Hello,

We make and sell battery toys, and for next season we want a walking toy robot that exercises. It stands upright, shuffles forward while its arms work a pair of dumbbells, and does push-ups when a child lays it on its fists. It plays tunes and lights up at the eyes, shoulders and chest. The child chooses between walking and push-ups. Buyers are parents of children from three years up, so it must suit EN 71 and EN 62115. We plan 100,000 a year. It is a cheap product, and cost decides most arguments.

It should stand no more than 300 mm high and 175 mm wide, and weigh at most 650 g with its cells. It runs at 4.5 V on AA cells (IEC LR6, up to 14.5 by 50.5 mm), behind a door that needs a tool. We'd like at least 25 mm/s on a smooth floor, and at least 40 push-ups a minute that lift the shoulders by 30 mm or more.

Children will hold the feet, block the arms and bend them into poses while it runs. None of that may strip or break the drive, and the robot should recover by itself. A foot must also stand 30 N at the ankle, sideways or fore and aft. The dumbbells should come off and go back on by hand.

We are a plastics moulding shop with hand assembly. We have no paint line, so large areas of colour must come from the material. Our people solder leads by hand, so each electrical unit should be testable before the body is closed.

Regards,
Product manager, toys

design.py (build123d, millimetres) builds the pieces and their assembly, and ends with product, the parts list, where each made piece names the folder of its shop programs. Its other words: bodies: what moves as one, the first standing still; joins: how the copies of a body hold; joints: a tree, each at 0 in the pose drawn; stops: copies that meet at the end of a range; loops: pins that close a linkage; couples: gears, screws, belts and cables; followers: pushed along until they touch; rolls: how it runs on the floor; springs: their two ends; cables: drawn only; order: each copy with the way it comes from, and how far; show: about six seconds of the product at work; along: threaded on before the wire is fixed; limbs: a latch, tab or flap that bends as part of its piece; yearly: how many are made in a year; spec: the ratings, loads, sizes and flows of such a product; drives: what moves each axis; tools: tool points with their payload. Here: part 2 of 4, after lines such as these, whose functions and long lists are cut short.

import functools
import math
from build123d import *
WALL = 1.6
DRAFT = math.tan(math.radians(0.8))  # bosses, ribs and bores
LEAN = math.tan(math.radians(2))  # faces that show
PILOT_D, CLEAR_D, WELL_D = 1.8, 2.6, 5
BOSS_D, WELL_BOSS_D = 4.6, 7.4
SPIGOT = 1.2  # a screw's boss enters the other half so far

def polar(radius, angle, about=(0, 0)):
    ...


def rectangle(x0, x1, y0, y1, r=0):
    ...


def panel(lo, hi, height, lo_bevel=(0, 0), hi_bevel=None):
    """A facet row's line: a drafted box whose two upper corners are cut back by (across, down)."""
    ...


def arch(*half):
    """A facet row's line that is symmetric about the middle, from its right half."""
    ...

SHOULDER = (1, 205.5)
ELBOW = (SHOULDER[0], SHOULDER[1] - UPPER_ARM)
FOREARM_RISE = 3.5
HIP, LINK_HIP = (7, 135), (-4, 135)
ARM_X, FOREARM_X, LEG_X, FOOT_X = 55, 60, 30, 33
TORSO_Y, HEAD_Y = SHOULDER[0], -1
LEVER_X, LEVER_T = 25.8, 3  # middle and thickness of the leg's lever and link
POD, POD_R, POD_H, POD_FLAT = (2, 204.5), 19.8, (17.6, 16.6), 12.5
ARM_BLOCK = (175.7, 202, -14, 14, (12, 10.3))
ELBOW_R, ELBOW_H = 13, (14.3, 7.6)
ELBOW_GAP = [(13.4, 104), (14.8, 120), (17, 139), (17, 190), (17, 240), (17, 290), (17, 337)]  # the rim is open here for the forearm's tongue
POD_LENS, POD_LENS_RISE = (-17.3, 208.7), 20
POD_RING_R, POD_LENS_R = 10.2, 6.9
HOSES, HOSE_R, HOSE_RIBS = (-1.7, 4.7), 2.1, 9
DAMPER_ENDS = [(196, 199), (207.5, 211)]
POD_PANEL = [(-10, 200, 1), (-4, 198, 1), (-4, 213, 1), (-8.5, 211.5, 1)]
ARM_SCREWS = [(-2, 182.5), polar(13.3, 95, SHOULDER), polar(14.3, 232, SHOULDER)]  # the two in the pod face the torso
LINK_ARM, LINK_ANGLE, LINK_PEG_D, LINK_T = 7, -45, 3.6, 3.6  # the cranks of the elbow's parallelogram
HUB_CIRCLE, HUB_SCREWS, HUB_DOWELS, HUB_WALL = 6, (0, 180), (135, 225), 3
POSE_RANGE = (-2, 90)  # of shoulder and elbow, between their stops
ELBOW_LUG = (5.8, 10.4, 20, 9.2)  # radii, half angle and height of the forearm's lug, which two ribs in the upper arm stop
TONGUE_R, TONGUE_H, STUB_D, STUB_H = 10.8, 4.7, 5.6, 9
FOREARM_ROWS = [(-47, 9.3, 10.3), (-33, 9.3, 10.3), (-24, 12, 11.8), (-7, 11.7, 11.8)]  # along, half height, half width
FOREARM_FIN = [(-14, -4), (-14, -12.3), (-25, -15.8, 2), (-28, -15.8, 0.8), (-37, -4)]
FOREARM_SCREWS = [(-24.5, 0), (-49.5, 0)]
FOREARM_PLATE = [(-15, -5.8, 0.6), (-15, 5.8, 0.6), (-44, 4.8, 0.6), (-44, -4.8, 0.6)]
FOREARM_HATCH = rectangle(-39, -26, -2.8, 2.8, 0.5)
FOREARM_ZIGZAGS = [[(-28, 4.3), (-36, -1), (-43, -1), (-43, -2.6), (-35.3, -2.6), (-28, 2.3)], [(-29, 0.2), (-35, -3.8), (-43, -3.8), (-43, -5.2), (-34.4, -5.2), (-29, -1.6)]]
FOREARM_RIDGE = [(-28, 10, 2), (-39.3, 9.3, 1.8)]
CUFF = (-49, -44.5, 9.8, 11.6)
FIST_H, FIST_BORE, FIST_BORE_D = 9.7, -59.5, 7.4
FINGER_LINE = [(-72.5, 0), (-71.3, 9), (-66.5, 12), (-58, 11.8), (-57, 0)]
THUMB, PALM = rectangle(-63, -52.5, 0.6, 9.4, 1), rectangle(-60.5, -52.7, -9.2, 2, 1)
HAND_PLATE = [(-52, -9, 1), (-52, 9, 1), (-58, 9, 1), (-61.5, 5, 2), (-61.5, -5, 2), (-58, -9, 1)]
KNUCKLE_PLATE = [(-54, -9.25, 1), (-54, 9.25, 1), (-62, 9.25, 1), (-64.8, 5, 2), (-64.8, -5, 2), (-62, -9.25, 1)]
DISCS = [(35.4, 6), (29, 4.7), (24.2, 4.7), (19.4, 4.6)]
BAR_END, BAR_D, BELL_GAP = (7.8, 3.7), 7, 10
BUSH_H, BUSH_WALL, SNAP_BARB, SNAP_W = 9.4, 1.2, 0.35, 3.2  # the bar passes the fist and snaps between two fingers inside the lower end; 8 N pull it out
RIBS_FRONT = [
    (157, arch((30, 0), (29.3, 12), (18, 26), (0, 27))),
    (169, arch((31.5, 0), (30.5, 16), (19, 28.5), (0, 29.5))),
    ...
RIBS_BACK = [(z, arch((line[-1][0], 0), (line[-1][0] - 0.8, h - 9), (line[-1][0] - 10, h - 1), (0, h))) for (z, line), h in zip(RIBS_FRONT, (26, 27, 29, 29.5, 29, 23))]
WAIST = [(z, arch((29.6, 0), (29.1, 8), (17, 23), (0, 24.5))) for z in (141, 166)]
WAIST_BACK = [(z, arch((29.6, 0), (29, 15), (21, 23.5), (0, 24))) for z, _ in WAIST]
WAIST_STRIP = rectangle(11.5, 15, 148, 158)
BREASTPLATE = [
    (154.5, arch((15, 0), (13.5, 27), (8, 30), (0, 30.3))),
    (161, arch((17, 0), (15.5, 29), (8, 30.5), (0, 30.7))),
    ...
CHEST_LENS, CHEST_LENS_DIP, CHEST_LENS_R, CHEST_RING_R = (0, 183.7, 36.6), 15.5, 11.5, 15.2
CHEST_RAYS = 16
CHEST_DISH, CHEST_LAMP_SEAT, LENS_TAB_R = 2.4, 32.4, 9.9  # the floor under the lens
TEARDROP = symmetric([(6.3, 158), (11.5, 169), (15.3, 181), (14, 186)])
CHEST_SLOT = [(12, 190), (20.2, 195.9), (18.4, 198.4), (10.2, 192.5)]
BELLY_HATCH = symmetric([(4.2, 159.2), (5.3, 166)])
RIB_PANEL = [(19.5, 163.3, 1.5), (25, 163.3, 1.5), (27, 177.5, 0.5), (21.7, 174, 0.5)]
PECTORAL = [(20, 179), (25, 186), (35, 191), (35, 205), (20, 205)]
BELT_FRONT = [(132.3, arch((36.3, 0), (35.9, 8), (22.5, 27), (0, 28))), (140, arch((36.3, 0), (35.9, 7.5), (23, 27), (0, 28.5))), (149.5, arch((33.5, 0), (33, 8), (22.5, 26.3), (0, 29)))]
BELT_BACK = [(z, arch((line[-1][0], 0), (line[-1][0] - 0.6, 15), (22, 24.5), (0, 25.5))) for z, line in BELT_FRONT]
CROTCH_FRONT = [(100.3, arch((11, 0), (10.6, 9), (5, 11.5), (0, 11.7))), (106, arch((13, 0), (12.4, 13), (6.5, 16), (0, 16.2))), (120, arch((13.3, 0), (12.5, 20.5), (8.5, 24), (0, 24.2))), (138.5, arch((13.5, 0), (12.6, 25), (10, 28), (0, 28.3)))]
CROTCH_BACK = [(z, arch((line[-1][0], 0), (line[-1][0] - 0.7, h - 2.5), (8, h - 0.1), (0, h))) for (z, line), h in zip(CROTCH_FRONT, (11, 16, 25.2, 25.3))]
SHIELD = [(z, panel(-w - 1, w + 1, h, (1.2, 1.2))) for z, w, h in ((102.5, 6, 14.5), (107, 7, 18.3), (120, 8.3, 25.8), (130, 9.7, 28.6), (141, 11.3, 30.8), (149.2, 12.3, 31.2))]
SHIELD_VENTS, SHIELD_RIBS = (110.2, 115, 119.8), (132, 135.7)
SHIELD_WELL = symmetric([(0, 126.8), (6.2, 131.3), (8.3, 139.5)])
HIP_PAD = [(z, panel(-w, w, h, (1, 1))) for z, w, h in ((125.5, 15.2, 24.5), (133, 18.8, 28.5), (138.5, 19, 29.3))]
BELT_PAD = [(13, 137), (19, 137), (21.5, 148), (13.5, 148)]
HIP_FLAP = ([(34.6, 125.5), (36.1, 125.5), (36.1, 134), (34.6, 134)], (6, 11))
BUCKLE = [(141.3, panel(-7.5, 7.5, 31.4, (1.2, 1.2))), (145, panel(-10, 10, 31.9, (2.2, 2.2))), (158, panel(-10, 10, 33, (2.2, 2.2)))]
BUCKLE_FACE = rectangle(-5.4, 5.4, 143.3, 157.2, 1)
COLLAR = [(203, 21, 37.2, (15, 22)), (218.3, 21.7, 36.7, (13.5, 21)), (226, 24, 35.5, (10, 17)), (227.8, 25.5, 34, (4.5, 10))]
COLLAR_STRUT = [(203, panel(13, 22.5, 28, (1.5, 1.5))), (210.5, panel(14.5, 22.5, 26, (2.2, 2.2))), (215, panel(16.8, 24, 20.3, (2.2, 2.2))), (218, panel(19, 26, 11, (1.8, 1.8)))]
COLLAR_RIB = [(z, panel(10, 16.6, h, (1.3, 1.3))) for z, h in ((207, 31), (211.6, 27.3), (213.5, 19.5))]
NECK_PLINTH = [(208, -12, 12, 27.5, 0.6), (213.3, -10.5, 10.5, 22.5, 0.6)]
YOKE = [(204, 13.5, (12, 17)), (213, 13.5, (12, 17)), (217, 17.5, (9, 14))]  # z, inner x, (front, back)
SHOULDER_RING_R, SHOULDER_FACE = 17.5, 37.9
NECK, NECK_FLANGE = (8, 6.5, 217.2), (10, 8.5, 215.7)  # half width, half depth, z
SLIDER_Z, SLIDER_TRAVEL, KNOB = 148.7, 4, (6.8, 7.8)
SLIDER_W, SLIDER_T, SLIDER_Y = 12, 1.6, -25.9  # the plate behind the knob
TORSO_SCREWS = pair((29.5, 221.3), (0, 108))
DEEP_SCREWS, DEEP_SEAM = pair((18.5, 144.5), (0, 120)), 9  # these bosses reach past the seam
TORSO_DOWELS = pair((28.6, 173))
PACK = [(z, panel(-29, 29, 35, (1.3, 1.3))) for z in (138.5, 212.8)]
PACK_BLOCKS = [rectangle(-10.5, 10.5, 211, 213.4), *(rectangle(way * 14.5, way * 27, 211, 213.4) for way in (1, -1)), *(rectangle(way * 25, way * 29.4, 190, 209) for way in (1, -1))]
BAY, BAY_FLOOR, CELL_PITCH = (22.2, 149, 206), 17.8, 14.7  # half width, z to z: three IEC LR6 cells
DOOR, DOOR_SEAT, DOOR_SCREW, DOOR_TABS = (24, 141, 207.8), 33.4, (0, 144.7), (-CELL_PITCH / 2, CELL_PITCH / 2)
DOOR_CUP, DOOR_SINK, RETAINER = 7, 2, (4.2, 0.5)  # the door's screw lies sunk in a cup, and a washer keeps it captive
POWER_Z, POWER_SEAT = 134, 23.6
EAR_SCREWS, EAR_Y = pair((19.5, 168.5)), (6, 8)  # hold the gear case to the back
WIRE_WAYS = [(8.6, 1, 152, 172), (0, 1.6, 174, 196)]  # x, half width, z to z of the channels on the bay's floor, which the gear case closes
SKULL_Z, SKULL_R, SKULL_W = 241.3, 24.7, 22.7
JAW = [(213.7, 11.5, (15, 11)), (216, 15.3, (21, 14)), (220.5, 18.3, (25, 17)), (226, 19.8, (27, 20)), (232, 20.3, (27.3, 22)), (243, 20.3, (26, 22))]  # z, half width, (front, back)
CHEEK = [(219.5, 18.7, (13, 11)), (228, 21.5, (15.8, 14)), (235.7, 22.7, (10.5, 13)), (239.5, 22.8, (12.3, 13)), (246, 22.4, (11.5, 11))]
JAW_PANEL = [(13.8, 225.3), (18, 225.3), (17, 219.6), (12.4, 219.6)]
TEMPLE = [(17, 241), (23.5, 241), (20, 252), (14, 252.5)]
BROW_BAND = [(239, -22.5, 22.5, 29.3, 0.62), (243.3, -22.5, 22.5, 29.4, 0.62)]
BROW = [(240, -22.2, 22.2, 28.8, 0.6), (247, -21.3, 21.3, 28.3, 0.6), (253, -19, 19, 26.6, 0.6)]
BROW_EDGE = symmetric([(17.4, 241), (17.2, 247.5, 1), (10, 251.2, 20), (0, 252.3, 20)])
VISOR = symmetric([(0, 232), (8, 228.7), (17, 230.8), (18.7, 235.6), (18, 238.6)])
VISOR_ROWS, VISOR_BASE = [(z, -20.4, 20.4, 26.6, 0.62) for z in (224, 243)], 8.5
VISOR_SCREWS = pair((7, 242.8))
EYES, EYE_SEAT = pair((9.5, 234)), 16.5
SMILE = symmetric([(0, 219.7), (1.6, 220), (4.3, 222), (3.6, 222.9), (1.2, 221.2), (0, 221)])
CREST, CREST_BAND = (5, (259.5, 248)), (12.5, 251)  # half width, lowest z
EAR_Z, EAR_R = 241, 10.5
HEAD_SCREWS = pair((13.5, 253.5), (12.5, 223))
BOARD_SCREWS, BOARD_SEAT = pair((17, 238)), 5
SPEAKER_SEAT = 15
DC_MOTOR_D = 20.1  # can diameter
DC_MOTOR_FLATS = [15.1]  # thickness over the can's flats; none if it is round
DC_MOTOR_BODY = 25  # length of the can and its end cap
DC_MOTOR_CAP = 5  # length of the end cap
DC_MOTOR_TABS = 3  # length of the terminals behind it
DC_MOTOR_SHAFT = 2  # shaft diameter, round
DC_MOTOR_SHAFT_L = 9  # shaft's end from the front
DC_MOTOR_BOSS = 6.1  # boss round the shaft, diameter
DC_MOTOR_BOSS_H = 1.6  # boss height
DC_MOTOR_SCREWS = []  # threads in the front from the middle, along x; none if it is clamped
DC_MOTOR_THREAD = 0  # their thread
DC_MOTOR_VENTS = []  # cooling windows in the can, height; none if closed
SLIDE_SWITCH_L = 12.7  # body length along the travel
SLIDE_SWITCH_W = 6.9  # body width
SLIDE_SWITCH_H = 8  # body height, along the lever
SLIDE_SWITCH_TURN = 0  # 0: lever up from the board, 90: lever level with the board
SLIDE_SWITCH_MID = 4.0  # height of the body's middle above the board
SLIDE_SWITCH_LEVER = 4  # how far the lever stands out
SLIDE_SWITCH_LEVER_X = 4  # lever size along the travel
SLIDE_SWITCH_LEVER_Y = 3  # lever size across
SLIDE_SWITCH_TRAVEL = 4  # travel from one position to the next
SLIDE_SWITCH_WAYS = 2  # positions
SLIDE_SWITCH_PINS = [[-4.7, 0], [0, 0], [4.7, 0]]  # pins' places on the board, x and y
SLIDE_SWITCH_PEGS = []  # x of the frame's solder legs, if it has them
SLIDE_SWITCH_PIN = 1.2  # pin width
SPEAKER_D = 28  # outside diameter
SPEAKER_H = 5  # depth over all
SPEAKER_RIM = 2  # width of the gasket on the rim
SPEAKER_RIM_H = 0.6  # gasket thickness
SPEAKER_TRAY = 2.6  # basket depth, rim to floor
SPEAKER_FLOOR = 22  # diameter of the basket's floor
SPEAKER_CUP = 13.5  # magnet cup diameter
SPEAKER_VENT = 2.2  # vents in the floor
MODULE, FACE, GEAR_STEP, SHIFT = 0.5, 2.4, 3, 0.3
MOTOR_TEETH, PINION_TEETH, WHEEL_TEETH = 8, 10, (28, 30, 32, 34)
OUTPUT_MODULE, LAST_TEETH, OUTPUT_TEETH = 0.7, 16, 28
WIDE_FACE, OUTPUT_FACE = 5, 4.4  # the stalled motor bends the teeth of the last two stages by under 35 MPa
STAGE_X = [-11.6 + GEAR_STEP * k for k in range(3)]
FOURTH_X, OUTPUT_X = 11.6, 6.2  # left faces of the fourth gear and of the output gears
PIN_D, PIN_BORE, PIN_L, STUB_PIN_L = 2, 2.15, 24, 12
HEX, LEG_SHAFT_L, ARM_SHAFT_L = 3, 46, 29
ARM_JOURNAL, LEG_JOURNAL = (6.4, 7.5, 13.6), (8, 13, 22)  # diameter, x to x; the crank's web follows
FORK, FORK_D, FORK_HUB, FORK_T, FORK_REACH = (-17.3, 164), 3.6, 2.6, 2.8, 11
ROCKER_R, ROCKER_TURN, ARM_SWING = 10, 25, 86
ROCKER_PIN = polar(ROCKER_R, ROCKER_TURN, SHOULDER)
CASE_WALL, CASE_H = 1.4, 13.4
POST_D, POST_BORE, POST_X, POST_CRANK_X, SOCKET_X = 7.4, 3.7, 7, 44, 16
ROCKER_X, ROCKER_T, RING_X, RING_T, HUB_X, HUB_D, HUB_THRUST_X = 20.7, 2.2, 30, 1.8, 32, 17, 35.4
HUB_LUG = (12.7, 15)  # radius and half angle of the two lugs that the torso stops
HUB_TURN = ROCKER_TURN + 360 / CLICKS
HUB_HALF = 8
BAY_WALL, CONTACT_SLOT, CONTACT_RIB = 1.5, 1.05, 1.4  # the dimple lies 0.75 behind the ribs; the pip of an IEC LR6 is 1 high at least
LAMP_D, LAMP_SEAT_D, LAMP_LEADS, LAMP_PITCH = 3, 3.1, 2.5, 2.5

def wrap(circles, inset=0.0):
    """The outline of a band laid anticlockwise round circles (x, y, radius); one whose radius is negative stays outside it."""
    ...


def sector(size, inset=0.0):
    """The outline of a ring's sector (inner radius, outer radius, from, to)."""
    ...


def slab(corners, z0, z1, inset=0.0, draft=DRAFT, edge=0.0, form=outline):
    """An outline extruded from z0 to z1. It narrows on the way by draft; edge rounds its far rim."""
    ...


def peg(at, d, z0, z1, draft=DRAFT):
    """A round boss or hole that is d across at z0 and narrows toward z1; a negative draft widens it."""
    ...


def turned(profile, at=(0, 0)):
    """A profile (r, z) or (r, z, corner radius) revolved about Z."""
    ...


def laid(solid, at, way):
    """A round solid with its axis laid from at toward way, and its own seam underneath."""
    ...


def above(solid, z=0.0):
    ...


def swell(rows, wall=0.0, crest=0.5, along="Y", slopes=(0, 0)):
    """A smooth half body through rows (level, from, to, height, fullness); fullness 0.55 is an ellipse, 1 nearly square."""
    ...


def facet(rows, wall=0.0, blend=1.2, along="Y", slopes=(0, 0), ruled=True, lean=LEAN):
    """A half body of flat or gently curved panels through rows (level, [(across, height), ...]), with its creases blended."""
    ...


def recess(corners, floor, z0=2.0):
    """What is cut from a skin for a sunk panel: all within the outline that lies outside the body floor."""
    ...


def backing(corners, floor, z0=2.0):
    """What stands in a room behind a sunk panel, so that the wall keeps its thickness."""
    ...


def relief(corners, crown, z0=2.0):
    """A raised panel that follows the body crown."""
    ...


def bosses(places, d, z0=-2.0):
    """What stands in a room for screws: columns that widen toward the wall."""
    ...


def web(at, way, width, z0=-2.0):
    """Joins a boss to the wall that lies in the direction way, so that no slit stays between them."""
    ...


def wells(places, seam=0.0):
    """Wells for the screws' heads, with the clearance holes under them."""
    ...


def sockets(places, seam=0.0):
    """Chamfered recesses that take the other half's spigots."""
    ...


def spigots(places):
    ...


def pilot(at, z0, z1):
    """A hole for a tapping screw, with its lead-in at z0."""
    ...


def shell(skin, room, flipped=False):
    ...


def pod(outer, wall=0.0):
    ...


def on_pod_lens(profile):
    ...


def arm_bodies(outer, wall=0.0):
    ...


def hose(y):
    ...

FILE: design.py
def elbow_stops():
    """Two ribs in the inner cheek, beyond the ends of the way of the forearm's lug."""
    ends = [(180 - FOREARM_RISE + at + way * ELBOW_LUG[2], way) for at, way in zip(POSE_RANGE, (-1, 1))]
    return [Pos(*ELBOW) * Rot(0, 0, a) * slab(rectangle(STUB_D / 2 + 0.8, ELBOW_R - 1, 0, way * 2), -0.6, 30, draft=-0.01) for a, way in ends]


@functools.cache
def arm_skin(outer):
    with BuildPart() as skin:
        add(arm_bodies(outer))
        add(above(on_pod_lens([(0, -8), (POD_RING_R + 1.6, -8), (POD_RING_R, 0.9, 0.7), (0, 2)])))
        if outer:
            add([hose(y) for y in HOSES])
            add([swell([(z, -3.7, 7.7, 21.1, 0.86) for z in ends]) for ends in DAMPER_ENDS])
            add(relief(POD_PANEL, pod(outer, -0.7), 9))
            add(peg(ELBOW, 4, ELBOW_H[0] + 4.2, ELBOW_H[0] + 3.3, 0.5), mode=Mode.SUBTRACT)
            add(spigots(ARM_SCREWS))
        else:
            add(wells(ARM_SCREWS), mode=Mode.SUBTRACT)
            add([peg(SHOULDER, POST_D + 0.2, 20, 12, 0), *(peg(polar(HUB_CIRCLE, HUB_TURN + a, SHOULDER), CLEAR_D, 20, 12, 0) for a in HUB_SCREWS + HUB_DOWELS)], mode=Mode.SUBTRACT)
    return skin.part


@functools.cache
def arm_room(outer):
    shift, r = FOREARM_X - ARM_X, POD_LENS_R
    cheek = TONGUE_H + 0.3 + (shift if outer else -shift)
    with BuildPart() as room:
        add(arm_bodies(outer, WALL))
        add(slab(rectangle(ELBOW[0] - 1, ELBOW[0] + 10, ELBOW[1] + 5, ARM_BLOCK[0] + 5), -0.4, (9.5, 5)[not outer]))  # the link's way
        add(above(on_pod_lens([(0, -9), (r + 2.6, -9), (r + 2.6, -5.4), (0, -5)]), -0.4))
        add(Pos(*POD_LENS) * Rot(0, 0, -POD_LENS_RISE) * slab(rectangle(-3, 5.1, -r - 4.2, r + 4.2), -0.6, 20, draft=-DRAFT), mode=Mode.SUBTRACT)
        add(above(on_pod_lens([(0, -6), (r - 0.6, -6), (r - 0.6, -3.9), (r + 1.3, -3.8), (r + 1.3, -2.3), (r + 0.1, -2.2), (r + 0.1, -1.2), (r + 1.9, 1.4), (r + 1.9, 2.6), (0, 3)]), -0.4))  # the lens's groove
        add(laid(slab(rectangle(-1.6, 0.4, -r - 2.4, r + 2.4), -3.8, -2.3, draft=0), POD_LENS, polar(1, 180 - POD_LENS_RISE)))  # and its keys'
        if outer:
            add(slab([ELBOW, *(polar(*p, ELBOW) for p in ELBOW_GAP)], -0.4, cheek + 0.3))
            add(peg(ELBOW, STUB_D + 3, cheek, 30, -DRAFT), mode=Mode.SUBTRACT)
            add(peg(ELBOW, STUB_D + 0.45, cheek - 0.5, shift + STUB_H + 1.8))
            add(bosses(ARM_SCREWS, BOSS_D + 0.2), mode=Mode.SUBTRACT)
            add([pilot(p, -SPIGOT, 9) for p in ARM_SCREWS])
            keeper = shift + LINK_T / 2 + 0.5
            add(peg(SHOULDER, 2 * LINK_ARM + 1.3, keeper, 30, -DRAFT) - peg(SHOULDER, 2 * LINK_ARM - 1.3, keeper - 1, 31), mode=Mode.SUBTRACT)  # keeps the link on its peg
        else:
            add(peg(ELBOW, STUB_D + 3, -1, 30, -DRAFT), mode=Mode.SUBTRACT)
            add(peg(ELBOW, STUB_D + 0.45, -0.5, 7.6))
            add(bosses(ARM_SCREWS, WELL_BOSS_D), mode=Mode.SUBTRACT)
            add(sockets(ARM_SCREWS))
            add([peg(SHOULDER, 24, POD_H[1] - HUB_WALL, 30, -DRAFT), *elbow_stops()], mode=Mode.SUBTRACT)
    return room.part


def make_left_arm_outer():
    return shell(arm_skin(True), arm_room(True))


def make_left_arm_inner():
    return shell(arm_skin(False), arm_room(False), flipped=True)


def make_right_arm_outer():
    return shell(arm_skin(True), arm_room(True), flipped=True)


def make_right_arm_inner():
    return shell(arm_skin(False), arm_room(False))


def forearm_bodies(wall=0.0):
    return [
        facet([(x, panel(-z, z, h, (4, 4))) for x, z, h in FOREARM_ROWS], wall, along="X"),
        slab(FOREARM_FIN, -0.4 * bool(wall), 7 - wall, wall, 2 * LEAN),
        facet([(z, [(-71.9, 0), (-70.7, 8.6), (-66.2, 11.4), (-50, 10.8), (-42, 8), (-41.5, 0)]) for z in (0.2 - FIST_H, FIST_H - 0.2)], wall),
    ]


def tongue(wall=0.0):
    return slab([(-13, 0, 9.5), (0, 0, TONGUE_R)], -0.4 * bool(wall), TONGUE_H - wall, wall, LEAN, form=wrap)


def finger(z0, z1):
    """One finger, with its edges eased so that a groove lies between it and the next."""
    eased = [(x + 0.75 * (k < 3), h and h - 0.75) for k, (x, h) in enumerate(FINGER_LINE)]
    rows = [(z0, eased), (z0 + 0.6, FINGER_LINE), (z1 - 0.6, FINGER_LINE), (z1, eased)]
    return facet(rows, blend=2, lean=0)


def forearm_peg():
    return polar(LINK_ARM, LINK_ANGLE + FOREARM_RISE)


@functools.cache
def forearm_skin(outer):
    x0, x1, z, h = CUFF
    proud, pitch = facet([(x, panel(-z, z, h, (4, 4))) for x, z, h in FOREARM_ROWS], -0.9, along="X"), FIST_H / 2 - 0.25
    with BuildPart() as skin:
        add([*forearm_bodies(), slab(FOREARM_RIDGE, 0, 3, draft=LEAN, edge=1.2, form=wrap)])
        add(facet([(x, panel(-z, z, h, (3, 3))) for x in (x0, x1)], along="X"))
        add([finger(pitch * k + 0.03, pitch * (k + 1) - 0.03) for k in range(-2, 2)])
        if outer:
            add(relief(FOREARM_PLATE, proud, 8) - slab(FOREARM_HATCH, 7, 20, draft=-LEAN))
            add([slab(HAND_PLATE, 8, 13.3, draft=2 * LEAN, edge=0.6), slab(KNUCKLE_PLATE, 8, 12.5, draft=LEAN, edge=0.4)])
            add([peg((-55.5, z), 2.2, 14, 12.6, 0.2) for z in (-5.3, 5.3)], mode=Mode.SUBTRACT)
        else:
            add([*(relief(rib, proud, 8) for rib in FOREARM_ZIGZAGS), *(relief(rectangle(-23, -16, z - 0.6, z + 0.6), proud, 8) for z in (-5.5, 5.5))])
            add([slab(THUMB, 7, 13.3, draft=2 * LEAN, edge=0.7), slab(PALM, 7, 12.4, draft=LEAN, edge=0.4)])
        add(peg((0, 0), 2 * ELBOW_R + 1, -1, 20, -DRAFT), mode=Mode.SUBTRACT)
        add([tongue(), turned([(0, TONGUE_H - 1), (STUB_D / 2, TONGUE_H - 1), (STUB_D / 2 - 0.07, STUB_H - 0.4), (STUB_D / 2 - 0.5, STUB_H), (0, STUB_H)])])
        if outer:
            add(spigots(FOREARM_SCREWS))
        else:
            r0, r1, half, top = ELBOW_LUG
            add(slab((r0, r1, 180 - half, 180 + half), TONGUE_H - 1, top, draft=0.01, form=sector))
            add(wells(FOREARM_SCREWS), mode=Mode.SUBTRACT)
            add(turned([(0, -3.3), (LINK_PEG_D / 2 - 0.3, -3.3), (LINK_PEG_D / 2 - 0.03, -3), (LINK_PEG_D / 2, 0.2), (0, 0.2)], forearm_peg()))
    return skin.part


@functools.cache
def forearm_room(outer):
    with BuildPart() as room:
        add(forearm_bodies(WALL))
        add(peg((0, 0), 2 * (ELBOW_R + WALL) + 1, -1, 20, -DRAFT), mode=Mode.SUBTRACT)
        add([tongue(WALL), peg((0, 0), 2.6, 0, STUB_H - WALL)])
        add(slab(rectangle(0.5, 13, -13, 13), -0.4, TONGUE_H - WALL - 0.1))  # open behind, for the link
        add(above(laid(peg((0, 0), FIST_BORE_D, -12, 12, 0), (FIST_BORE, 0), (0, 1)), -0.4))
        add(peg(forearm_peg(), LINK_PEG_D + 2.4, LINK_T / 2 + 0.2, 9), mode=Mode.SUBTRACT)
        if outer:
            add(peg(forearm_peg(), LINK_PEG_D + 0.1, 0, 3.5, 0))
            add(bosses(FOREARM_SCREWS, BOSS_D + 0.2), mode=Mode.SUBTRACT)
            add([pilot(p, -SPIGOT, 9) for p in FOREARM_SCREWS])
        else:
            add(peg(forearm_peg(), LINK_PEG_D, -1, LINK_T, 0), mode=Mode.SUBTRACT)
            add(peg((-(ELBOW_LUG[0] + ELBOW_LUG[1]) / 2, 0), 1.8, 2, ELBOW_LUG[3] - WALL))
            add(bosses(FOREARM_SCREWS, WELL_BOSS_D), mode=Mode.SUBTRACT)
            add(sockets(FOREARM_SCREWS))
    return room.part


def make_left_forearm_outer():
    return shell(forearm_skin(True), forearm_room(True))


def make_left_forearm_inner():
    return shell(forearm_skin(False), forearm_room(False), flipped=True)


def make_right_forearm_outer():
    return shell(forearm_skin(True), forearm_room(True), flipped=True)


def make_right_forearm_inner():
    return shell(forearm_skin(False), forearm_room(False))


@functools.cache
def weight_room():
    """The hollow of a dumbbell's cup, which stands on the widest line of the first disc."""
    profile, z = [(0, -0.4), (DISCS[0][0] / 2 - 1.4, -0.4), (DISCS[0][0] / 2 - 1.5, 0.6), (DISCS[0][0] / 2 - 2.6, 1.5)], DISCS[0][1] / 2
    for d, t in DISCS[1:]:
        profile += [(d / 2 - 2.1, z - 1.5), (d / 2 - 2.2, z + t - 2.2), (d / 2 - 2.9, z + t - 1.5)]
        z += t
    return turned([*profile, (BAR_END[0] / 2 - 1.5, z - 1.5), (BAR_END[0] / 2 - 1.6, z + BAR_END[1] - 1.5), (0, z + BAR_END[1] - 1.5)])


@functools.cache
def weight_skin():
    r, z = DISCS[0][0] / 2, DISCS[0][1] / 2
    with BuildPart() as skin:
        add(turned([(0, 0), (r, 0), (r, z, z - 0.1), (0, z + LEAN * r / 2)]))
        for d, t in DISCS[1:]:
            add(turned([(0, z - 0.6), (d / 2, z - 0.6, 2.5), (d / 2, z + t, 2.5), (0, z + t + LEAN * d / 4)]))
            z += t
        add(turned([(0, z - 1), (BAR_END[0] / 2, z - 1), (BAR_END[0] / 2 - 0.1, z + BAR_END[1], 0.8), (0, z + BAR_END[1] + 0.1)]))
    return skin.part


def make_weight_cup():
    return shell(weight_skin(), weight_room())


def weight_base(bar):
    """The other half of the first disc, with a lip that enters the cup; bar is the profile of its middle."""
    r, t = DISCS[0][0] / 2, DISCS[0][1] / 2  # the rim is drawn as welded, without its energy director
    return turned([(r - 2.6, 0.5), (r - 1.55, 0.5), (r - 1.5, 0), (r, 0), (r, -t, t - 0.1), *((x, -t - z) for x, z in bar), (r - 2.7, WALL - t)])


def make_weight_socket():
    """A bush stands inside it. Two slits part it into two stiff cheeks and two barbed fingers."""
    r, floor = BAR_D / 2 + 0.05, WALL - DISCS[0][1] / 2
    outer, top = r + BUSH_WALL, floor + BUSH_H
    with BuildPart() as base:
        add(weight_base([(r + 0.5, 0), (r + 0.05, -0.5), (r - 0.05, -WALL - BUSH_H), (outer - 0.1, -WALL - BUSH_H), (outer + 0.05, -WALL)]))
        barb = turned([(r + 0.3, top - 1.6), (r - 0.1, top - 1.2), (r - 0.1 - SNAP_BARB, top - 0.7), (r - 0.1 - SNAP_BARB, top - 0.5), (r - 0.1, top), (r + 0.3, top)])
        add(barb & slab(rectangle(-outer, outer, -SNAP_W / 2 - 0.5, SNAP_W / 2 + 0.5), floor, top + 1, draft=0))
        add([slab(rectangle(-outer - 1, outer + 1, way * SNAP_W / 2, way * (SNAP_W / 2 + 1.1)), floor + 0.6, top + 1, draft=-0.01) for way in (1, -1)], mode=Mode.SUBTRACT)
    return base.part


def make_weight_pin():
    """Its hollow bar passes through the fist and ends in a groove for the socket's barbs."""
    r, top = BAR_D / 2, 2 * BELL_GAP + WALL + BUSH_H
    land, tip = r - 0.14, top + 2.2
    groove = [(land, top - 1.3), (land - SNAP_BARB, top - 0.75), (land - SNAP_BARB, top - 0.45), (land, top + 0.05), (land, top + 0.8), (land - 0.7, tip)]
    with BuildPart() as base:
        add(weight_base([(r + 0.6, 0), (r + 0.15, 0.45), *groove, (0, tip), (0, top - 3), (r - 1.8, top - 3), (r - 1.45, -WALL)]))
    return base.part


def across(profile, z, way):
    """A round body about the X axis at height z, on the side given by way."""
    return laid(turned(profile), (0, z), (way, 0))


def on_chest_lens(solid):
    return Pos(*CHEST_LENS) * Rot(CHEST_LENS_DIP, 0, 0) * solid


def both_sides(solid):
    return [solid, solid.mirror(Plane.YZ)]


def torso_bodies(front, wall=0.0):
    r, x = SHOULDER_RING_R - wall, SHOULDER_FACE - wall
    collar = facet([(z, panel(x0, x1, h[not front], (1.6, 1.6))) for z, x0, x1, h in (COLLAR[:-1] if wall else COLLAR)], wall)
    ring = above(across([(0, 27), (r, 27), (r, x - 0.4, 2.2 - wall), (0, x)], SHOULDER[1], 1), -0.4 * bool(wall))
    rows = (RIBS_FRONT, BREASTPLATE, WAIST, BELT_FRONT, CROTCH_FRONT, SHIELD, BUCKLE, HIP_PAD) if front else (RIBS_BACK, WAIST_BACK, BELT_BACK, CROTCH_BACK, PACK)
    yoke = [(z, panel(x, 27, h[not front])) for z, x, h in YOKE]
    sides = [collar, ring, *(facet(r, wall) for r in (yoke, COLLAR_STRUT)[: 1 + front])]
    return [*(facet(r, wall, blend=1.5) for r in rows), *([swell(NECK_PLINTH, wall)] if front else []), *(body for one in sides for body in both_sides(one))]


def torso_fittings(front):
    """The neck with its flange, and the flaps over the hips."""
    (w, h, top), (wide, deep, under) = NECK, NECK_FLANGE
    flap = slab(HIP_FLAP[0], 0, HIP_FLAP[1][not front], draft=0.01)
    return [slab(rectangle(-w, w, 211, top - 0.3), 0, h), slab(rectangle(-wide, wide, under, top), 0, deep), *both_sides(flap)]


def torso_openings(front):
    w, h, top = NECK
    hip = slab(rectangle(10, LEVER_X + HUB_HALF + 0.5, 131.6 if front else 130, 137), -0.4, TORSO_Y - LINK_HIP[0] + 4.2 if front else HIP[0] - TORSO_Y + 6.2)
    journal = above(across([(0, 30), (HUB_D / 2 + 0.2, 30), (HUB_D / 2 + 0.2, SHOULDER_FACE + 0.3), (0, SHOULDER_FACE + 0.5)], SHOULDER[1], 1), -0.4)
    return [slab(rectangle(WALL - w, w - WALL, 208, top + 1), -0.4, h - WALL), *both_sides(hip), *both_sides(journal)]


def thrust_pads(front):
    """Inside the shoulder rings: pads that keep the hubs' flanges in, and ribs whose ends stop their lugs."""
    (r, half), way, ribs = HUB_LUG, (-1, 1)[not front], []
    for angle, inward in ((HUB_TURN - POSE_RANGE[0] + half - 180, 1), (HUB_TURN - POSE_RANGE[1] - half, -1)):  # at the back; those in front lie opposite
        tip, heel = polar(r + 0.5, angle), polar(10.4, angle + 10 * inward)
        corners = [polar(10.4, angle), tip, (45, tip[1] - 0.4 * inward), (45, heel[1] + 0.4 * inward), heel]
        ribs.append(Solid.make_loft([Wire.make_polygon([(x + 0.02 * (r - h), SHOULDER[1] + way * z, h) for h, z in corners]) for x in (HUB_X + 0.3, 40)], ruled=True))
    pad = slab(rectangle(HUB_THRUST_X + 0.1, 40, SHOULDER[1] - 10.5, SHOULDER[1] + 10.5), -1, 30, draft=-0.01)
    return [body for one in (pad, *ribs) for body in both_sides(one)]


def knob_slot(grow, travel):
    r = KNOB[0] / 2 + grow
    return [(0, SLIDER_Z - (KNOB[1] - KNOB[0]) / 2, r), (0, SLIDER_Z + (KNOB[1] - KNOB[0]) / 2 + travel, r)]

@functools.cache
def torso_front_skin():
    r, ring = CHEST_LENS_R, CHEST_RING_R
    plate, shield, ribs = (facet(rows, depth, blend=1.5) for rows, depth in ((BREASTPLATE, 1.2), (SHIELD, 0.6), (RIBS_FRONT, 0.6)))
    with BuildPart() as skin:
        add(torso_bodies(True))
        add(torso_fittings(True))
        add(both_sides(facet(COLLAR_RIB)))
        add(both_sides(relief(PECTORAL, facet(RIBS_FRONT, -0.8, blend=1.5), 20)))
        add(both_sides(relief(BELT_PAD, facet(BELT_FRONT, -0.8, blend=1.5), 20)))
        add(both_sides(relief(WAIST_STRIP, facet(WAIST, -1, blend=1.5), 20)))
        add(both_sides(recess(CHEST_SLOT, plate, 30)), mode=Mode.SUBTRACT)
        add(both_sides(recess(RIB_PANEL, ribs, 12)), mode=Mode.SUBTRACT)
        add(relief(TEARDROP, facet(BREASTPLATE, -0.9, blend=1.5), 26))
        add(slab(BELLY_HATCH, 31.2, 36, draft=-LEAN), mode=Mode.SUBTRACT)
        add(on_chest_lens(turned([(0, -5), (ring + 2.4, -5), (ring, 1.2, 0.6), (0, 1.2)])))
        add(on_chest_lens(turned([(0, -CHEST_DISH), (r + 0.1, -CHEST_DISH), (r + 0.9, 0), (ring - 0.9, 1.3), (ring - 0.9, 3), (0, 3)])), mode=Mode.SUBTRACT)
        ray = Solid.make_loft([Wire.make_polygon([(x, 0, z - 0.45), (x, 0.9, z + 0.6), (x, -0.9, z + 0.6)]) for x, z in ((r + 0.3, -0.4), (ring - 0.5, 1.55))])
        add([on_chest_lens(Rot(0, 0, 360 * k / CHEST_RAYS) * ray) for k in range(CHEST_RAYS)], mode=Mode.SUBTRACT)
        add(peg(CHEST_LENS, LAMP_D + 2.6, 32.8, 35.6))
        add(peg(CHEST_LENS, LAMP_SEAT_D, 30, 36, 0), mode=Mode.SUBTRACT)
        for way in (1, -1):  # slots for the lens's tabs
            z, h = polar(way * LENS_TAB_R, CHEST_LENS_DIP, polar(CHEST_DISH + 0.75, CHEST_LENS_DIP - 90, CHEST_LENS[1:]))
            add(slab(rectangle(-2.2, 2.2, z - 0.9, z + 0.9), h - 2.5, h + 2, draft=-DRAFT), mode=Mode.SUBTRACT)
        add([peg((0, z), 4.2, 10, 40, -DRAFT) - shield for z in SHIELD_VENTS], mode=Mode.SUBTRACT)
        add(recess(SHIELD_WELL, shield, 24) - [slab(rectangle(-9, 9, z - 0.6, z + 0.6), 23, 51) for z in SHIELD_RIBS], mode=Mode.SUBTRACT)
        add(recess(BUCKLE_FACE, facet(BUCKLE, 0.4, blend=1.5), 30), mode=Mode.SUBTRACT)
        add(slab(knob_slot(0.25, SLIDER_TRAVEL), 27, 36, draft=-LEAN, form=wrap), mode=Mode.SUBTRACT)
        add(spigots(TORSO_SCREWS))
    return skin.part


@functools.cache
def torso_front_room():
    rail = TORSO_Y - SLIDER_Y + SLIDER_T + 0.2
    with BuildPart() as room:
        add(torso_bodies(True, WALL))
        add(slab(rectangle(-SLIDER_W / 2 - 0.6, SLIDER_W / 2 + 0.6, SLIDER_Z - 9.5, FORK[1] + SLIDER_TRAVEL + 4.3), -0.4, rail + 0.4))  # the slider's way
        add(both_sides(backing(CHEST_SLOT, facet(BREASTPLATE, 2.5, blend=1.5), 30)), mode=Mode.SUBTRACT)
        add(on_chest_lens(turned([(0, -CHEST_DISH - 1.4), (CHEST_LENS_R + 0.6, -CHEST_DISH - 1.4), (CHEST_RING_R + 1, 0.5), (CHEST_RING_R + 1, 8), (0, 8)])), mode=Mode.SUBTRACT)
        add(peg(CHEST_LENS, LAMP_D + 2.6, CHEST_LAMP_SEAT, 36, -DRAFT), mode=Mode.SUBTRACT)
        add(peg(CHEST_LENS, LAMP_D + 1.3, 30, CHEST_LAMP_SEAT))
        add(both_sides(slab(rectangle(4.6, 7, 142, 166), rail, 34, draft=-DRAFT)), mode=Mode.SUBTRACT)  # the slider runs on these
        add(both_sides(slab(rectangle(SLIDER_W / 2 + 0.2, SLIDER_W / 2 + 2.6, 143, 157), rail - SLIDER_T, 34, draft=-DRAFT)), mode=Mode.SUBTRACT)  # and between these
        add(thrust_pads(True), mode=Mode.SUBTRACT)
        add(torso_openings(True))
        add([*bosses(TORSO_SCREWS + TORSO_DOWELS, BOSS_D + 0.2), *(web(p, 90, 3.6) for p in TORSO_SCREWS[:2])], mode=Mode.SUBTRACT)
        add([*bosses(DEEP_SCREWS, BOSS_D, DEEP_SEAM - SPIGOT), *(web(p, 90, 3.6, 14) for p in DEEP_SCREWS[:2])], mode=Mode.SUBTRACT)
        add([pilot(p, -SPIGOT, 15 if p[1] < 200 else 9) for p in TORSO_SCREWS])
        add([pilot(p, DEEP_SEAM - SPIGOT, 23.5) for p in DEEP_SCREWS])
        add([peg(p, 2.6, -0.5, 15, 0.01) for p in TORSO_DOWELS])
    return room.part


def make_torso_front():
    return shell(torso_front_skin(), torso_front_room())


def bay_outline():
    return rectangle(-BAY[0], BAY[0], BAY[1], BAY[2])


def contact_ribs():
    """Ribs that form the slots of the contact plates: one at each side wall, and a T between two plates."""
    ribs = []
    for way, z in ((1, BAY[2]), (-1, BAY[1])):
        x, near, far = way * CELL_PITCH / 2, z - way * CONTACT_SLOT, z - way * (CONTACT_SLOT + CONTACT_RIB)
        ribs += both_sides(slab(rectangle(BAY[0] - 3, BAY[0] + 1, near, far), BAY_FLOOR - 1, BAY_FLOOR + 9, draft=0.01))
        ribs.append(slab([(x - 0.6, z + way), (x - 0.6, near), (x - 3.4, near), (x - 3.4, far), (x + 3.4, far), (x + 3.4, near), (x + 0.6, near), (x + 0.6, z + way)], BAY_FLOOR - 1, BAY_FLOOR + 9, draft=0.01))
    return ribs


@functools.cache
def torso_back_skin():
    w, z0, z1 = DOOR
    with BuildPart() as skin:
        add(torso_bodies(False))
        add([*torso_fittings(False), *(slab(block, 0, 33.5) for block in PACK_BLOCKS)])
        add(slab(bay_outline(), BAY_FLOOR, 38, draft=-DRAFT), mode=Mode.SUBTRACT)
        add(contact_ribs())
        add([slab(rectangle(x - 2, x + 2, BAY[1] + 9, BAY[2] - 9), BAY_FLOOR - 0.5, BAY_FLOOR + 2.6, draft=0.45) for x in (-CELL_PITCH / 2, CELL_PITCH / 2)])
        add(slab(rectangle(-w - 0.2, w + 0.2, z0 - 6, z1 + 0.2, 1), DOOR_SEAT, 38, draft=-LEAN), mode=Mode.SUBTRACT)
        add([slab(rectangle(x - 3.3, x + 3.3, BAY[2] - 1, z1 + 0.1), DOOR_SEAT - 1.6, 38, draft=-DRAFT) for x in DOOR_TABS], mode=Mode.SUBTRACT)
        add([slab(rectangle(x - 1.8, x + 1.8, z, z - way * CONTACT_SLOT), BAY_FLOOR - 3, BAY_FLOOR, draft=0) for way, z in ((1, BAY[2]), (-1, BAY[1])) for x in (-CELL_PITCH, CELL_PITCH)], mode=Mode.SUBTRACT)
        add(slab(rectangle(-DOOR_CUP / 2 - 0.2, DOOR_CUP / 2 + 0.2, z0 - 6, BAY[1] + 1), DOOR_SEAT - DOOR_SINK, 38, draft=-LEAN), mode=Mode.SUBTRACT)
        seat = DOOR_SEAT - DOOR_SINK - RETAINER[1]
        add([peg(DOOR_SCREW, RETAINER[0] + 0.3, seat, DOOR_SEAT, -DRAFT), pilot(DOOR_SCREW, seat, DOOR_SEAT - DOOR_SINK - 7.2)], mode=Mode.SUBTRACT)
        add(slab(rectangle(-4.5, 4.5, POWER_Z - 2, POWER_Z + 2, 0.5), 22, 28, draft=-LEAN), mode=Mode.SUBTRACT)
        add([peg(p, WELL_BOSS_D, 0.2, -DEEP_SEAM) for p in DEEP_SCREWS])
        add([turned([(0, -3), (0.9, -3), (1.2, -2.6), (1.23, 0.2), (0, 0.2)], p) for p in TORSO_DOWELS])
        add([*wells(TORSO_SCREWS), *wells(DEEP_SCREWS, -DEEP_SEAM)], mode=Mode.SUBTRACT)
    return skin.part


@functools.cache
def torso_back_room():
    w, z0, z1 = DOOR
    half, deep = SLIDE_SWITCH_L / 2 + 0.1, SLIDE_SWITCH_W / 2 + 0.1
    with BuildPart() as room:
        add(torso_bodies(False, WALL))
        add(slab(bay_outline(), BAY_FLOOR - BAY_WALL, 38, -BAY_WALL, -DRAFT), mode=Mode.SUBTRACT)
        add([slab(rectangle(x + way * half, x + way * (half + 1), z0, z1), BAY_FLOOR - BAY_WALL - 2, BAY_FLOOR, draft=-DRAFT) for x, half, z0, z1 in WIRE_WAYS for way in (1, -1)], mode=Mode.SUBTRACT)
        add(slab(rectangle(-w - 1.7, w + 1.7, z0 - 6, z1 + 4), DOOR_SEAT - 1.5, 38, draft=-DRAFT), mode=Mode.SUBTRACT)
        add([slab(rectangle(x - 3.3, x + 3.3, z1 - 0.1, z1 + 1.95), DOOR_SEAT - 3, DOOR_SEAT + 0.1) for x in DOOR_TABS])  # pockets for the door's tabs
        add(slab(rectangle(-DOOR_CUP / 2 - 1.8, DOOR_CUP / 2 + 1.8, z0 - 6, BAY[1]), DOOR_SEAT - DOOR_SINK - WALL, 38, draft=-DRAFT), mode=Mode.SUBTRACT)
        add([web(DOOR_SCREW, 90, BOSS_D + 0.2, DOOR_SEAT - DOOR_SINK - 8.8), *(web(p, 90, 4, BAY_FLOOR - 1.2) for p in DEEP_SCREWS[:2])], mode=Mode.SUBTRACT)
        add(slab(rectangle(-half, half, POWER_Z - deep, POWER_Z + deep), POWER_SEAT - 6, 30, -WALL, -DRAFT), mode=Mode.SUBTRACT)
        add(slab(rectangle(-half, half, POWER_Z - deep, POWER_Z + deep), POWER_SEAT, POWER_SEAT - 7, draft=-DRAFT))
        add(bosses(EAR_SCREWS, BOSS_D + 0.2, EAR_Y[1] - TORSO_Y), mode=Mode.SUBTRACT)
        add([pilot(p, EAR_Y[1] - TORSO_Y, BAY_FLOOR - 1.3) for p in EAR_SCREWS])
        add(both_sides(slab(rectangle(CASE_H + 1, ROCKER_X, SHOULDER[1], ROCKER_PIN[1] + 2.5), -0.4, ROCKER_R + 2.5)))  # the way of the rockers' pins
        add(thrust_pads(False), mode=Mode.SUBTRACT)
        add(torso_openings(False))
        add([*bosses(TORSO_SCREWS + DEEP_SCREWS, WELL_BOSS_D), *bosses(TORSO_DOWELS, 4)], mode=Mode.SUBTRACT)
        add([*sockets(TORSO_SCREWS), *sockets(DEEP_SCREWS, -DEEP_SEAM)])
    return room.part


def make_torso_back():
    return shell(torso_back_skin(), torso_back_room())


def skull(wall=0.0):
    r, w = SKULL_R - wall, SKULL_W - wall
    with BuildPart() as ball:
        with BuildSketch(Plane.XZ):
            Ellipse(r, w)
            Rectangle(2 * r, 3 * w, align=(Align.MAX, Align.CENTER), mode=Mode.SUBTRACT)
        revolve(axis=Axis.Z)
    return above(laid(ball.solid(), (0, SKULL_Z), (1, 0)), -0.4 if wall > 0 else 0)


def jaw(front, wall=0.0):
    return swell([(z, -w, w, h[not front], 0.6) for z, w, h in JAW], wall)


def head_bodies(front, wall=0.0):
    r = EAR_R - wall
    ear = above(across([(0, 15), (r, 15), (r, 23.3 - wall, 2.2 - wall), (5.6, 25.2 - wall), (5, 26 - wall), (0, 26.4 - wall)], EAR_Z, 1), -0.4 * bool(wall))
    cheeks = facet([(z, arch((w, 0), (w - 0.7, 0.6 * h[not front]), (w - 2.2, h[not front]), (0, h[not front]))) for z, w, h in CHEEK], wall, blend=1.5, lean=DRAFT)
    return [skull(wall), jaw(front, wall), cheeks, *both_sides(ear)]


@functools.cache
def helmet_skin(front):
    with BuildPart() as skin:
        add(head_bodies(front))
        add(relief(rectangle(-CREST_BAND[0], CREST_BAND[0], CREST_BAND[1], 270), skull(-0.4), 0))
        add(relief(rectangle(-CREST[0], CREST[0], CREST[1][not front], 270), skull(-1), 0))
        if front:
            add([swell(BROW_BAND), relief(BROW_EDGE, swell(BROW), 4)])
            add([*both_sides(relief(TEMPLE, skull(-0.9), 0)), *both_sides(relief(JAW_PANEL, jaw(True, -0.6), 5))])
            add(recess(SMILE, jaw(True, 0.5), 20), mode=Mode.SUBTRACT)
            add([groove for k in (-3, -1, 1, 3) for groove in both_sides(slab(rectangle(23, 28, EAR_Z + 1.1 * k - 0.5, EAR_Z + 1.1 * k + 0.5), 7.2, 12, draft=-LEAN))], mode=Mode.SUBTRACT)
            add(spigots(HEAD_SCREWS))
        else:
            grille = [(0, SKULL_Z), *(polar(4.3, a, (0, SKULL_Z)) for a in range(0, 360, 60)), *(polar(8.5, a, (0, SKULL_Z)) for a in range(15, 360, 30))]
            add([peg(p, 2.2, 18, 28, -DRAFT) for p in grille], mode=Mode.SUBTRACT)
            add(wells(HEAD_SCREWS), mode=Mode.SUBTRACT)
    return skin.part


@functools.cache
def helmet_room(front):
    w, h, _ = NECK
    reach = h + (1 if front else -1) * (HEAD_Y - TORSO_Y) + 0.15
    with BuildPart() as room:
        add(head_bodies(front, WALL))
        add(slab(rectangle(-w - 0.15, w + 0.15, 212, 217), -0.4, reach))
        add(slab(rectangle(-NECK_FLANGE[0] - 0.4, NECK_FLANGE[0] + 0.4, NECK_FLANGE[2] - 0.2, 219), -0.4, reach + 2.3))
        if front:
            add(swell([(238.6, -21.5, 21.5, 28.8, 0.6), (243, -21.5, 21.5, 28.6, 0.6), (249.5, -17, 17, 27.6, 0.6)], WALL + 0.2))  # behind the brow
            add(slab(VISOR, -0.4, 34, -0.3, 0.01))
            add(bosses(HEAD_SCREWS, BOSS_D + 0.2), mode=Mode.SUBTRACT)
            add([pilot(p, -SPIGOT, 13) for p in HEAD_SCREWS])
            add([peg(p, BOSS_D, VISOR_BASE + 1.5, 32, -DRAFT) for p in VISOR_SCREWS], mode=Mode.SUBTRACT)
            add([pilot(p, VISOR_BASE + 1.5, 25) for p in VISOR_SCREWS])
        else:
            r = SPEAKER_D / 2
            add(turned([(r + 0.2, 12.5), (r + 1.4, 12.5), (r + 1.6, 26), (r - 1.6, 26), (r - 1.4, SPEAKER_SEAT), (r + 0.1, SPEAKER_SEAT)], (0, SKULL_Z)), mode=Mode.SUBTRACT)
            add([peg(p, BOSS_D, BOARD_SEAT, 30, -DRAFT) for p in BOARD_SCREWS], mode=Mode.SUBTRACT)
            add([pilot(p, BOARD_SEAT, 11.5) for p in BOARD_SCREWS])
            add(bosses(HEAD_SCREWS, WELL_BOSS_D), mode=Mode.SUBTRACT)
            add(sockets(HEAD_SCREWS))
    return room.part


def make_helmet_front():
    return shell(helmet_skin(True), helmet_room(True))


def make_helmet_back():
    return shell(helmet_skin(False), helmet_room(False))


@functools.cache
def visor_skin():
    with BuildPart() as skin:
        add(slab(VISOR, VISOR_BASE, 30, draft=0.01) & swell(VISOR_ROWS))
        add([slab([(x, z, 3), (x, z - 5, 3)], VISOR_BASE, VISOR_BASE + 1.5, form=wrap) - slab(VISOR, 0, 12, 0.6, 0) for x, z in VISOR_SCREWS])
        add([peg(p, CLEAR_D, 12, VISOR_BASE, 0) for p in VISOR_SCREWS], mode=Mode.SUBTRACT)
    return skin.part


@functools.cache
def visor_room():
    with BuildPart() as room:
        add(slab(VISOR, VISOR_BASE - 0.4, 30, 1.3, 0.01) & swell(VISOR_ROWS, 1.4))
        add([slab(rectangle(x - 2.8, x + 2.8, 226, 240), EYE_SEAT, 30, draft=-DRAFT) for x, _ in EYES], mode=Mode.SUBTRACT)
        add([peg(p, LAMP_SEAT_D, EYE_SEAT - 0.3, EYE_SEAT + 5.5, 0) for p in EYES])
    return room.part


def make_visor():
    return shell(visor_skin(), visor_room())


def dc_motor_helper(width, top, length):
    with BuildSketch(Plane.XY.offset(top)) as outline:
        Circle(width / 2)
        for flats in DC_MOTOR_FLATS:
            Rectangle(width + 1, flats + width - DC_MOTOR_D, mode=Mode.INTERSECT)
    return extrude(outline.sketch, -length)


def make_dc_motor_motor():
    top = Align.CENTER, Align.CENTER, Align.MAX
    with BuildPart() as motor:
        add(dc_motor_helper(DC_MOTOR_D, 0, DC_MOTOR_BODY - DC_MOTOR_CAP))
        fillet(motor.faces().sort_by(Axis.Z)[-1].edges(), 0.9)  # the can is drawn from sheet
        add(dc_motor_helper(DC_MOTOR_D - 1, DC_MOTOR_CAP - DC_MOTOR_BODY, DC_MOTOR_CAP))  # plastic end cap
        Cylinder(DC_MOTOR_BOSS / 2, DC_MOTOR_BOSS_H, align=(Align.CENTER, Align.CENTER, Align.MIN))
        Cylinder(DC_MOTOR_SHAFT / 2 + 0.02, 2 * DC_MOTOR_BOSS_H + 2, mode=Mode.SUBTRACT)
        with Locations((0, 0, -DC_MOTOR_BODY)):
            Cylinder(DC_MOTOR_BOSS / 2, DC_MOTOR_TABS / 2, align=top)  # rear bearing
        with Locations((-DC_MOTOR_D * 0.33, 0, -DC_MOTOR_BODY), (DC_MOTOR_D * 0.33, 0, -DC_MOTOR_BODY)):
            Box(0.4, DC_MOTOR_D * 0.1, DC_MOTOR_TABS, align=top)  # terminals
        for x in DC_MOTOR_SCREWS:
            with Locations((x, 0, 0)):
                Cylinder(DC_MOTOR_THREAD / 2, 6, mode=Mode.SUBTRACT)
        for high in DC_MOTOR_VENTS:
            with Locations((0, DC_MOTOR_D / 2, -high), (0, -DC_MOTOR_D / 2, -high)):
                Box(DC_MOTOR_D * 0.35, 4, high, mode=Mode.SUBTRACT)
    return motor.part


def make_dc_motor_shaft():
    with BuildPart() as shaft:
        with Locations((0, 0, -DC_MOTOR_BOSS_H - 0.9)):
            Cylinder(DC_MOTOR_SHAFT / 2, DC_MOTOR_SHAFT_L + DC_MOTOR_BOSS_H + 0.9, align=(Align.CENTER, Align.CENTER, Align.MIN))
        chamfer(shaft.edges().group_by(Axis.Z)[-1], 0.2)
    return shaft.part


def make_slide_switch_body():
    run = SLIDE_SWITCH_TRAVEL * (SLIDE_SWITCH_WAYS - 1)
    with BuildPart() as body:
        with Locations(Location((0, 0, SLIDE_SWITCH_MID), (SLIDE_SWITCH_TURN, 0, 0))):
            Box(SLIDE_SWITCH_L - 0.4, SLIDE_SWITCH_W - 0.4, SLIDE_SWITCH_H)  # base
            with Locations((0, 0, 0.4)):
                Box(SLIDE_SWITCH_L, SLIDE_SWITCH_W, SLIDE_SWITCH_H - 0.8)  # steel frame folded round it
            with Locations((0, 0, SLIDE_SWITCH_H / 2)):
                Box(SLIDE_SWITCH_LEVER_X + run + 0.2, SLIDE_SWITCH_LEVER_Y + 0.2, 2, mode=Mode.SUBTRACT)
        with Locations(*[(x, y, -1.2) for x, y in SLIDE_SWITCH_PINS]):
            Box(SLIDE_SWITCH_PIN, 0.4, 4)
        for x in SLIDE_SWITCH_PEGS:
            with Locations((x, 0, -1)):
                Box(0.3, 1.1, 4)
    return body.part


def make_slide_switch_lever():
    with BuildPart() as lever:  # drawn at the -x end of its travel
        with Locations(Location((-SLIDE_SWITCH_TRAVEL * (SLIDE_SWITCH_WAYS - 1) / 2, 0, SLIDE_SWITCH_MID), (SLIDE_SWITCH_TURN, 0, 0))):
            with Locations((0, 0, SLIDE_SWITCH_H / 2 - 0.95)):
                Box(SLIDE_SWITCH_LEVER_X, SLIDE_SWITCH_LEVER_Y, SLIDE_SWITCH_LEVER + 0.95, align=(Align.CENTER, Align.CENTER, Align.MIN))
    return lever.part


def make_speaker_basket():
    a, b, g = SPEAKER_D / 2 - SPEAKER_RIM - 0.8, SPEAKER_FLOOR / 2, -SPEAKER_RIM_H
    with BuildPart() as basket:
        with BuildSketch(Plane.XZ):  # 0.5 mm sheet, pressed to a tray with a flat rim
            with BuildLine():
                Polyline((0, -SPEAKER_TRAY), (b, -SPEAKER_TRAY), (a, g), (SPEAKER_D / 2, g), (SPEAKER_D / 2, g - 0.5), (a + 0.5, g - 0.5), (b + 0.4, -SPEAKER_TRAY - 0.5), (0, -SPEAKER_TRAY - 0.5), close=True)
            make_face()
        revolve(axis=Axis.Z)
        with PolarLocations((SPEAKER_CUP + SPEAKER_FLOOR) / 4, 6):
            Cylinder(SPEAKER_VENT / 2, 100, mode=Mode.SUBTRACT)
        with Locations((0, 0, -SPEAKER_H)):
            Cylinder(SPEAKER_CUP / 2, SPEAKER_H - SPEAKER_TRAY, align=(Align.CENTER, Align.CENTER, Align.MIN))  # the magnet in its cup
        fillet(basket.edges().group_by(Axis.Z)[0], 0.5)
    return basket.part


def make_speaker_cone():
    a, g, c = SPEAKER_D / 2 - SPEAKER_RIM, -SPEAKER_RIM_H, SPEAKER_CUP * 0.36
    roll, low = 0.07 * SPEAKER_D, -SPEAKER_TRAY + 0.6
    with BuildPart() as cone:
        with BuildSketch(Plane.XZ):  # rim, roll, cone and dome: one curve drawn twice, 0.25 mm apart
            with BuildLine():
                for up in (0, 0.25):
                    Line((a - 0.02, g + up), (a - 0.8, g + up))
                    ThreePointArc((a - 0.8, g + up), (a - 0.8 - roll / 2, g + up + 0.1 * roll), (a - 0.8 - roll, g + up))
                    Line((a - 0.8 - roll, g + up), (c, low + up))
                    ThreePointArc((c, low + up), (c / 2, low + up + 0.19 * c), (0, low + up + 0.25 * c))
                Line((a - 0.02, g), (a - 0.02, g + 0.25))
                Line((0, low + 0.25 * c), (0, low + 0.25 * c + 0.25))
            make_face()
        revolve(axis=Axis.Z)
    return cone.part


def make_speaker_gasket():
    with BuildPart() as gasket:
        Cylinder(SPEAKER_D / 2, SPEAKER_RIM_H, align=(Align.CENTER, Align.CENTER, Align.MAX))
        Cylinder(SPEAKER_D / 2 - SPEAKER_RIM, SPEAKER_RIM_H, align=(Align.CENTER, Align.CENTER, Align.MAX), mode=Mode.SUBTRACT)
    return gasket.part


def make_speaker_terminals():
    wide = (SPEAKER_FLOOR - SPEAKER_CUP) / 2 - 0.6
    with BuildPart() as terminals:
        with Locations((0, -(SPEAKER_FLOOR + SPEAKER_CUP) / 4, -SPEAKER_TRAY - 0.5)):
            Box(SPEAKER_CUP * 0.38, wide, 0.6, align=(Align.CENTER, Align.CENTER, Align.MAX))
        with Locations((-SPEAKER_CUP * 0.1, -(SPEAKER_FLOOR + SPEAKER_CUP) / 4, -SPEAKER_TRAY - 1.1), (SPEAKER_CUP * 0.1, -(SPEAKER_FLOOR + SPEAKER_CUP) / 4, -SPEAKER_TRAY - 1.1)):
            Cylinder(min(wide, SPEAKER_CUP * 0.2) * 0.4, 0.2, align=(Align.CENTER, Align.CENTER, Align.MAX))  # solder
    return terminals.part


def gear_face(teeth, shift, thinner=0.05, module=MODULE):
    """Involute teeth of 20 degrees, made thinner for backlash; the first stands on +X."""
    pressure, pitch = math.radians(20), module * teeth / 2
    base, tip, root = pitch * math.cos(pressure), pitch + module * (shift + (0.88 if shift > 0 else 1)), pitch + module * (shift - 1.25)
    involute = lambda r: math.tan(a := math.acos(min(base / r, 1))) - a
    half = lambda r: math.degrees((math.pi / 2 + 2 * shift * math.tan(pressure) - thinner / module) / teeth + involute(pitch) - involute(r))
    rise = 0.2 * module  # the gaps end round
    low, edges = base if base > root + rise + 0.01 else root + rise, []
    for k in range(teeth):
        middle = 360 * k / teeth
        for way in (-1, 1):
            edges.append(Edge.make_three_point_arc(*(polar(r, middle + way * half(r)) for r in (low, (low + tip) / 2, tip))))
            edges += [Edge.make_line(polar(root + rise, middle + way * half(low)), polar(low, middle + way * half(low)))] if low == base else []
        edges += [Edge.make_line(polar(tip, middle - half(tip)), polar(tip, middle + half(tip))), Edge.make_three_point_arc(polar(root + rise, middle + half(low)), polar(root, middle + 180 / teeth), polar(root + rise, middle + 360 / teeth - half(low)))]
    return Face(Wire.combine(edges)[0])


def bore(d, z0, z1, lead=0.25):
    """A straight bore with a lead-in at both ends."""
    return turned([(0, z0), (d / 2 + lead, z0), (d / 2, z0 + lead), (d / 2, z1 - lead), (d / 2 + lead, z1), (0, z1)])


def hexagon(flats, z0, z1, draft=0.0):
    return slab([polar(flats / math.sqrt(3), a) for a in range(0, 360, 60)], z0, z1, draft=draft)


def make_motor_pinion():
    with BuildPart() as pinion:
        extrude(gear_face(MOTOR_TEETH, SHIFT), FACE + 2, dir=(0, 0, 1))
        add(bore(DC_MOTOR_SHAFT - 0.04, 0, FACE + 2, 0.12), mode=Mode.SUBTRACT)
    return pinion.part


def compound_gear(teeth):
    length = FACE + GEAR_STEP + 0.2
    with BuildPart() as gear:
        extrude(gear_face(teeth, -SHIFT), FACE, dir=(0, 0, 1))
        extrude(gear_face(PINION_TEETH, SHIFT), length, dir=(0, 0, 1))
        add(bore(PIN_BORE, 0, length), mode=Mode.SUBTRACT)
    return gear.part


def make_first_gear():
    return compound_gear(WHEEL_TEETH[0])


def make_second_gear():
    return compound_gear(WHEEL_TEETH[1])


def make_third_gear():
    """A plain hub carries its pinion across the case."""
    length = FOURTH_X - STAGE_X[2]
    with BuildPart() as gear:
        extrude(gear_face(WHEEL_TEETH[2], -SHIFT), FACE, dir=(0, 0, 1))
        add(peg((0, 0), 6.7, 1, length - WIDE_FACE - 0.4))
        extrude(Pos(0, 0, length) * gear_face(PINION_TEETH, SHIFT), WIDE_FACE + 1, dir=(0, 0, -1))
        add(turned([(0, 0), (PIN_BORE / 2 + 0.35, 0), (PIN_BORE / 2 + 0.1, 0.25), (PIN_BORE / 2 - 0.04, length - 0.25), (PIN_BORE / 2 + 0.2, length), (0, length)]), mode=Mode.SUBTRACT)
    return gear.part


def dish(r0, r1, depth):
    """Cores out a wide wheel from its flat face."""
    return turned([(r0, 0), (r1, 0), (r1 - 0.2, depth, 0.6), (r0 + 0.2, depth, 0.6)])


def make_fourth_gear():
    length = FOURTH_X - OUTPUT_X + OUTPUT_FACE + 0.2
    with BuildPart() as gear:
        extrude(gear_face(WHEEL_TEETH[3], -SHIFT), WIDE_FACE, dir=(0, 0, 1))
        extrude(gear_face(LAST_TEETH, SHIFT, 0.07, OUTPUT_MODULE), length, dir=(0, 0, 1))
        add([bore(PIN_BORE, 0, length), dish(2.6, 6.1, 2.8)], mode=Mode.SUBTRACT)
    return gear.part


def output_gear():
    return extrude(gear_face(OUTPUT_TEETH, -SHIFT, 0.07, OUTPUT_MODULE), OUTPUT_FACE, dir=(0, 0, 1))


def make_arm_gear():
    """Its hub lies between the case's two bosses, and centres in the right one until the cranks go on."""
    r, end, grip = ARM_JOURNAL[0] / 2, 2 * OUTPUT_X, 7.5
    with BuildPart() as gear:
        output_gear()
        add(turned([(0, 1), (r + 1, 1), (r + 0.85, end), (r - 0.15, end), (r - 0.15, end + 0.7), (r - 0.4, end + 1), (0, end + 1)]))
        add([hexagon(HEX - 0.09, 0, grip, -0.005), peg((0, 0), 4, 0, 0.55, 1), peg((0, 0), 3.8, grip, end + 1, -DRAFT), dish(4.8, 7.2, 2.2)], mode=Mode.SUBTRACT)
    return gear.part


def face_teeth(count, radii, height, tip, run, z, way):
    """A ring of teeth that stands on z and points along way; the first lies on +X. tip and run: a tooth's land and flank, as arcs at mid radius."""
    wide = lambda r, arc: r * math.tan(2 * arc / sum(radii))
    ends = [Wire.make_polygon([(r, side * wide(r, arc), z + way * h) for side, arc, h in ((-1, tip / 2 + run, -0.2), (-1, tip / 2 + run, 0), (-1, tip / 2, height), (1, tip / 2, height), (1, tip / 2 + run, 0), (1, tip / 2 + run, -0.2))]) for r in radii]
    tooth = Solid.make_loft(ends, ruled=True)
    return [Rot(0, 0, 360 * k / count) * tooth for k in range(count)]
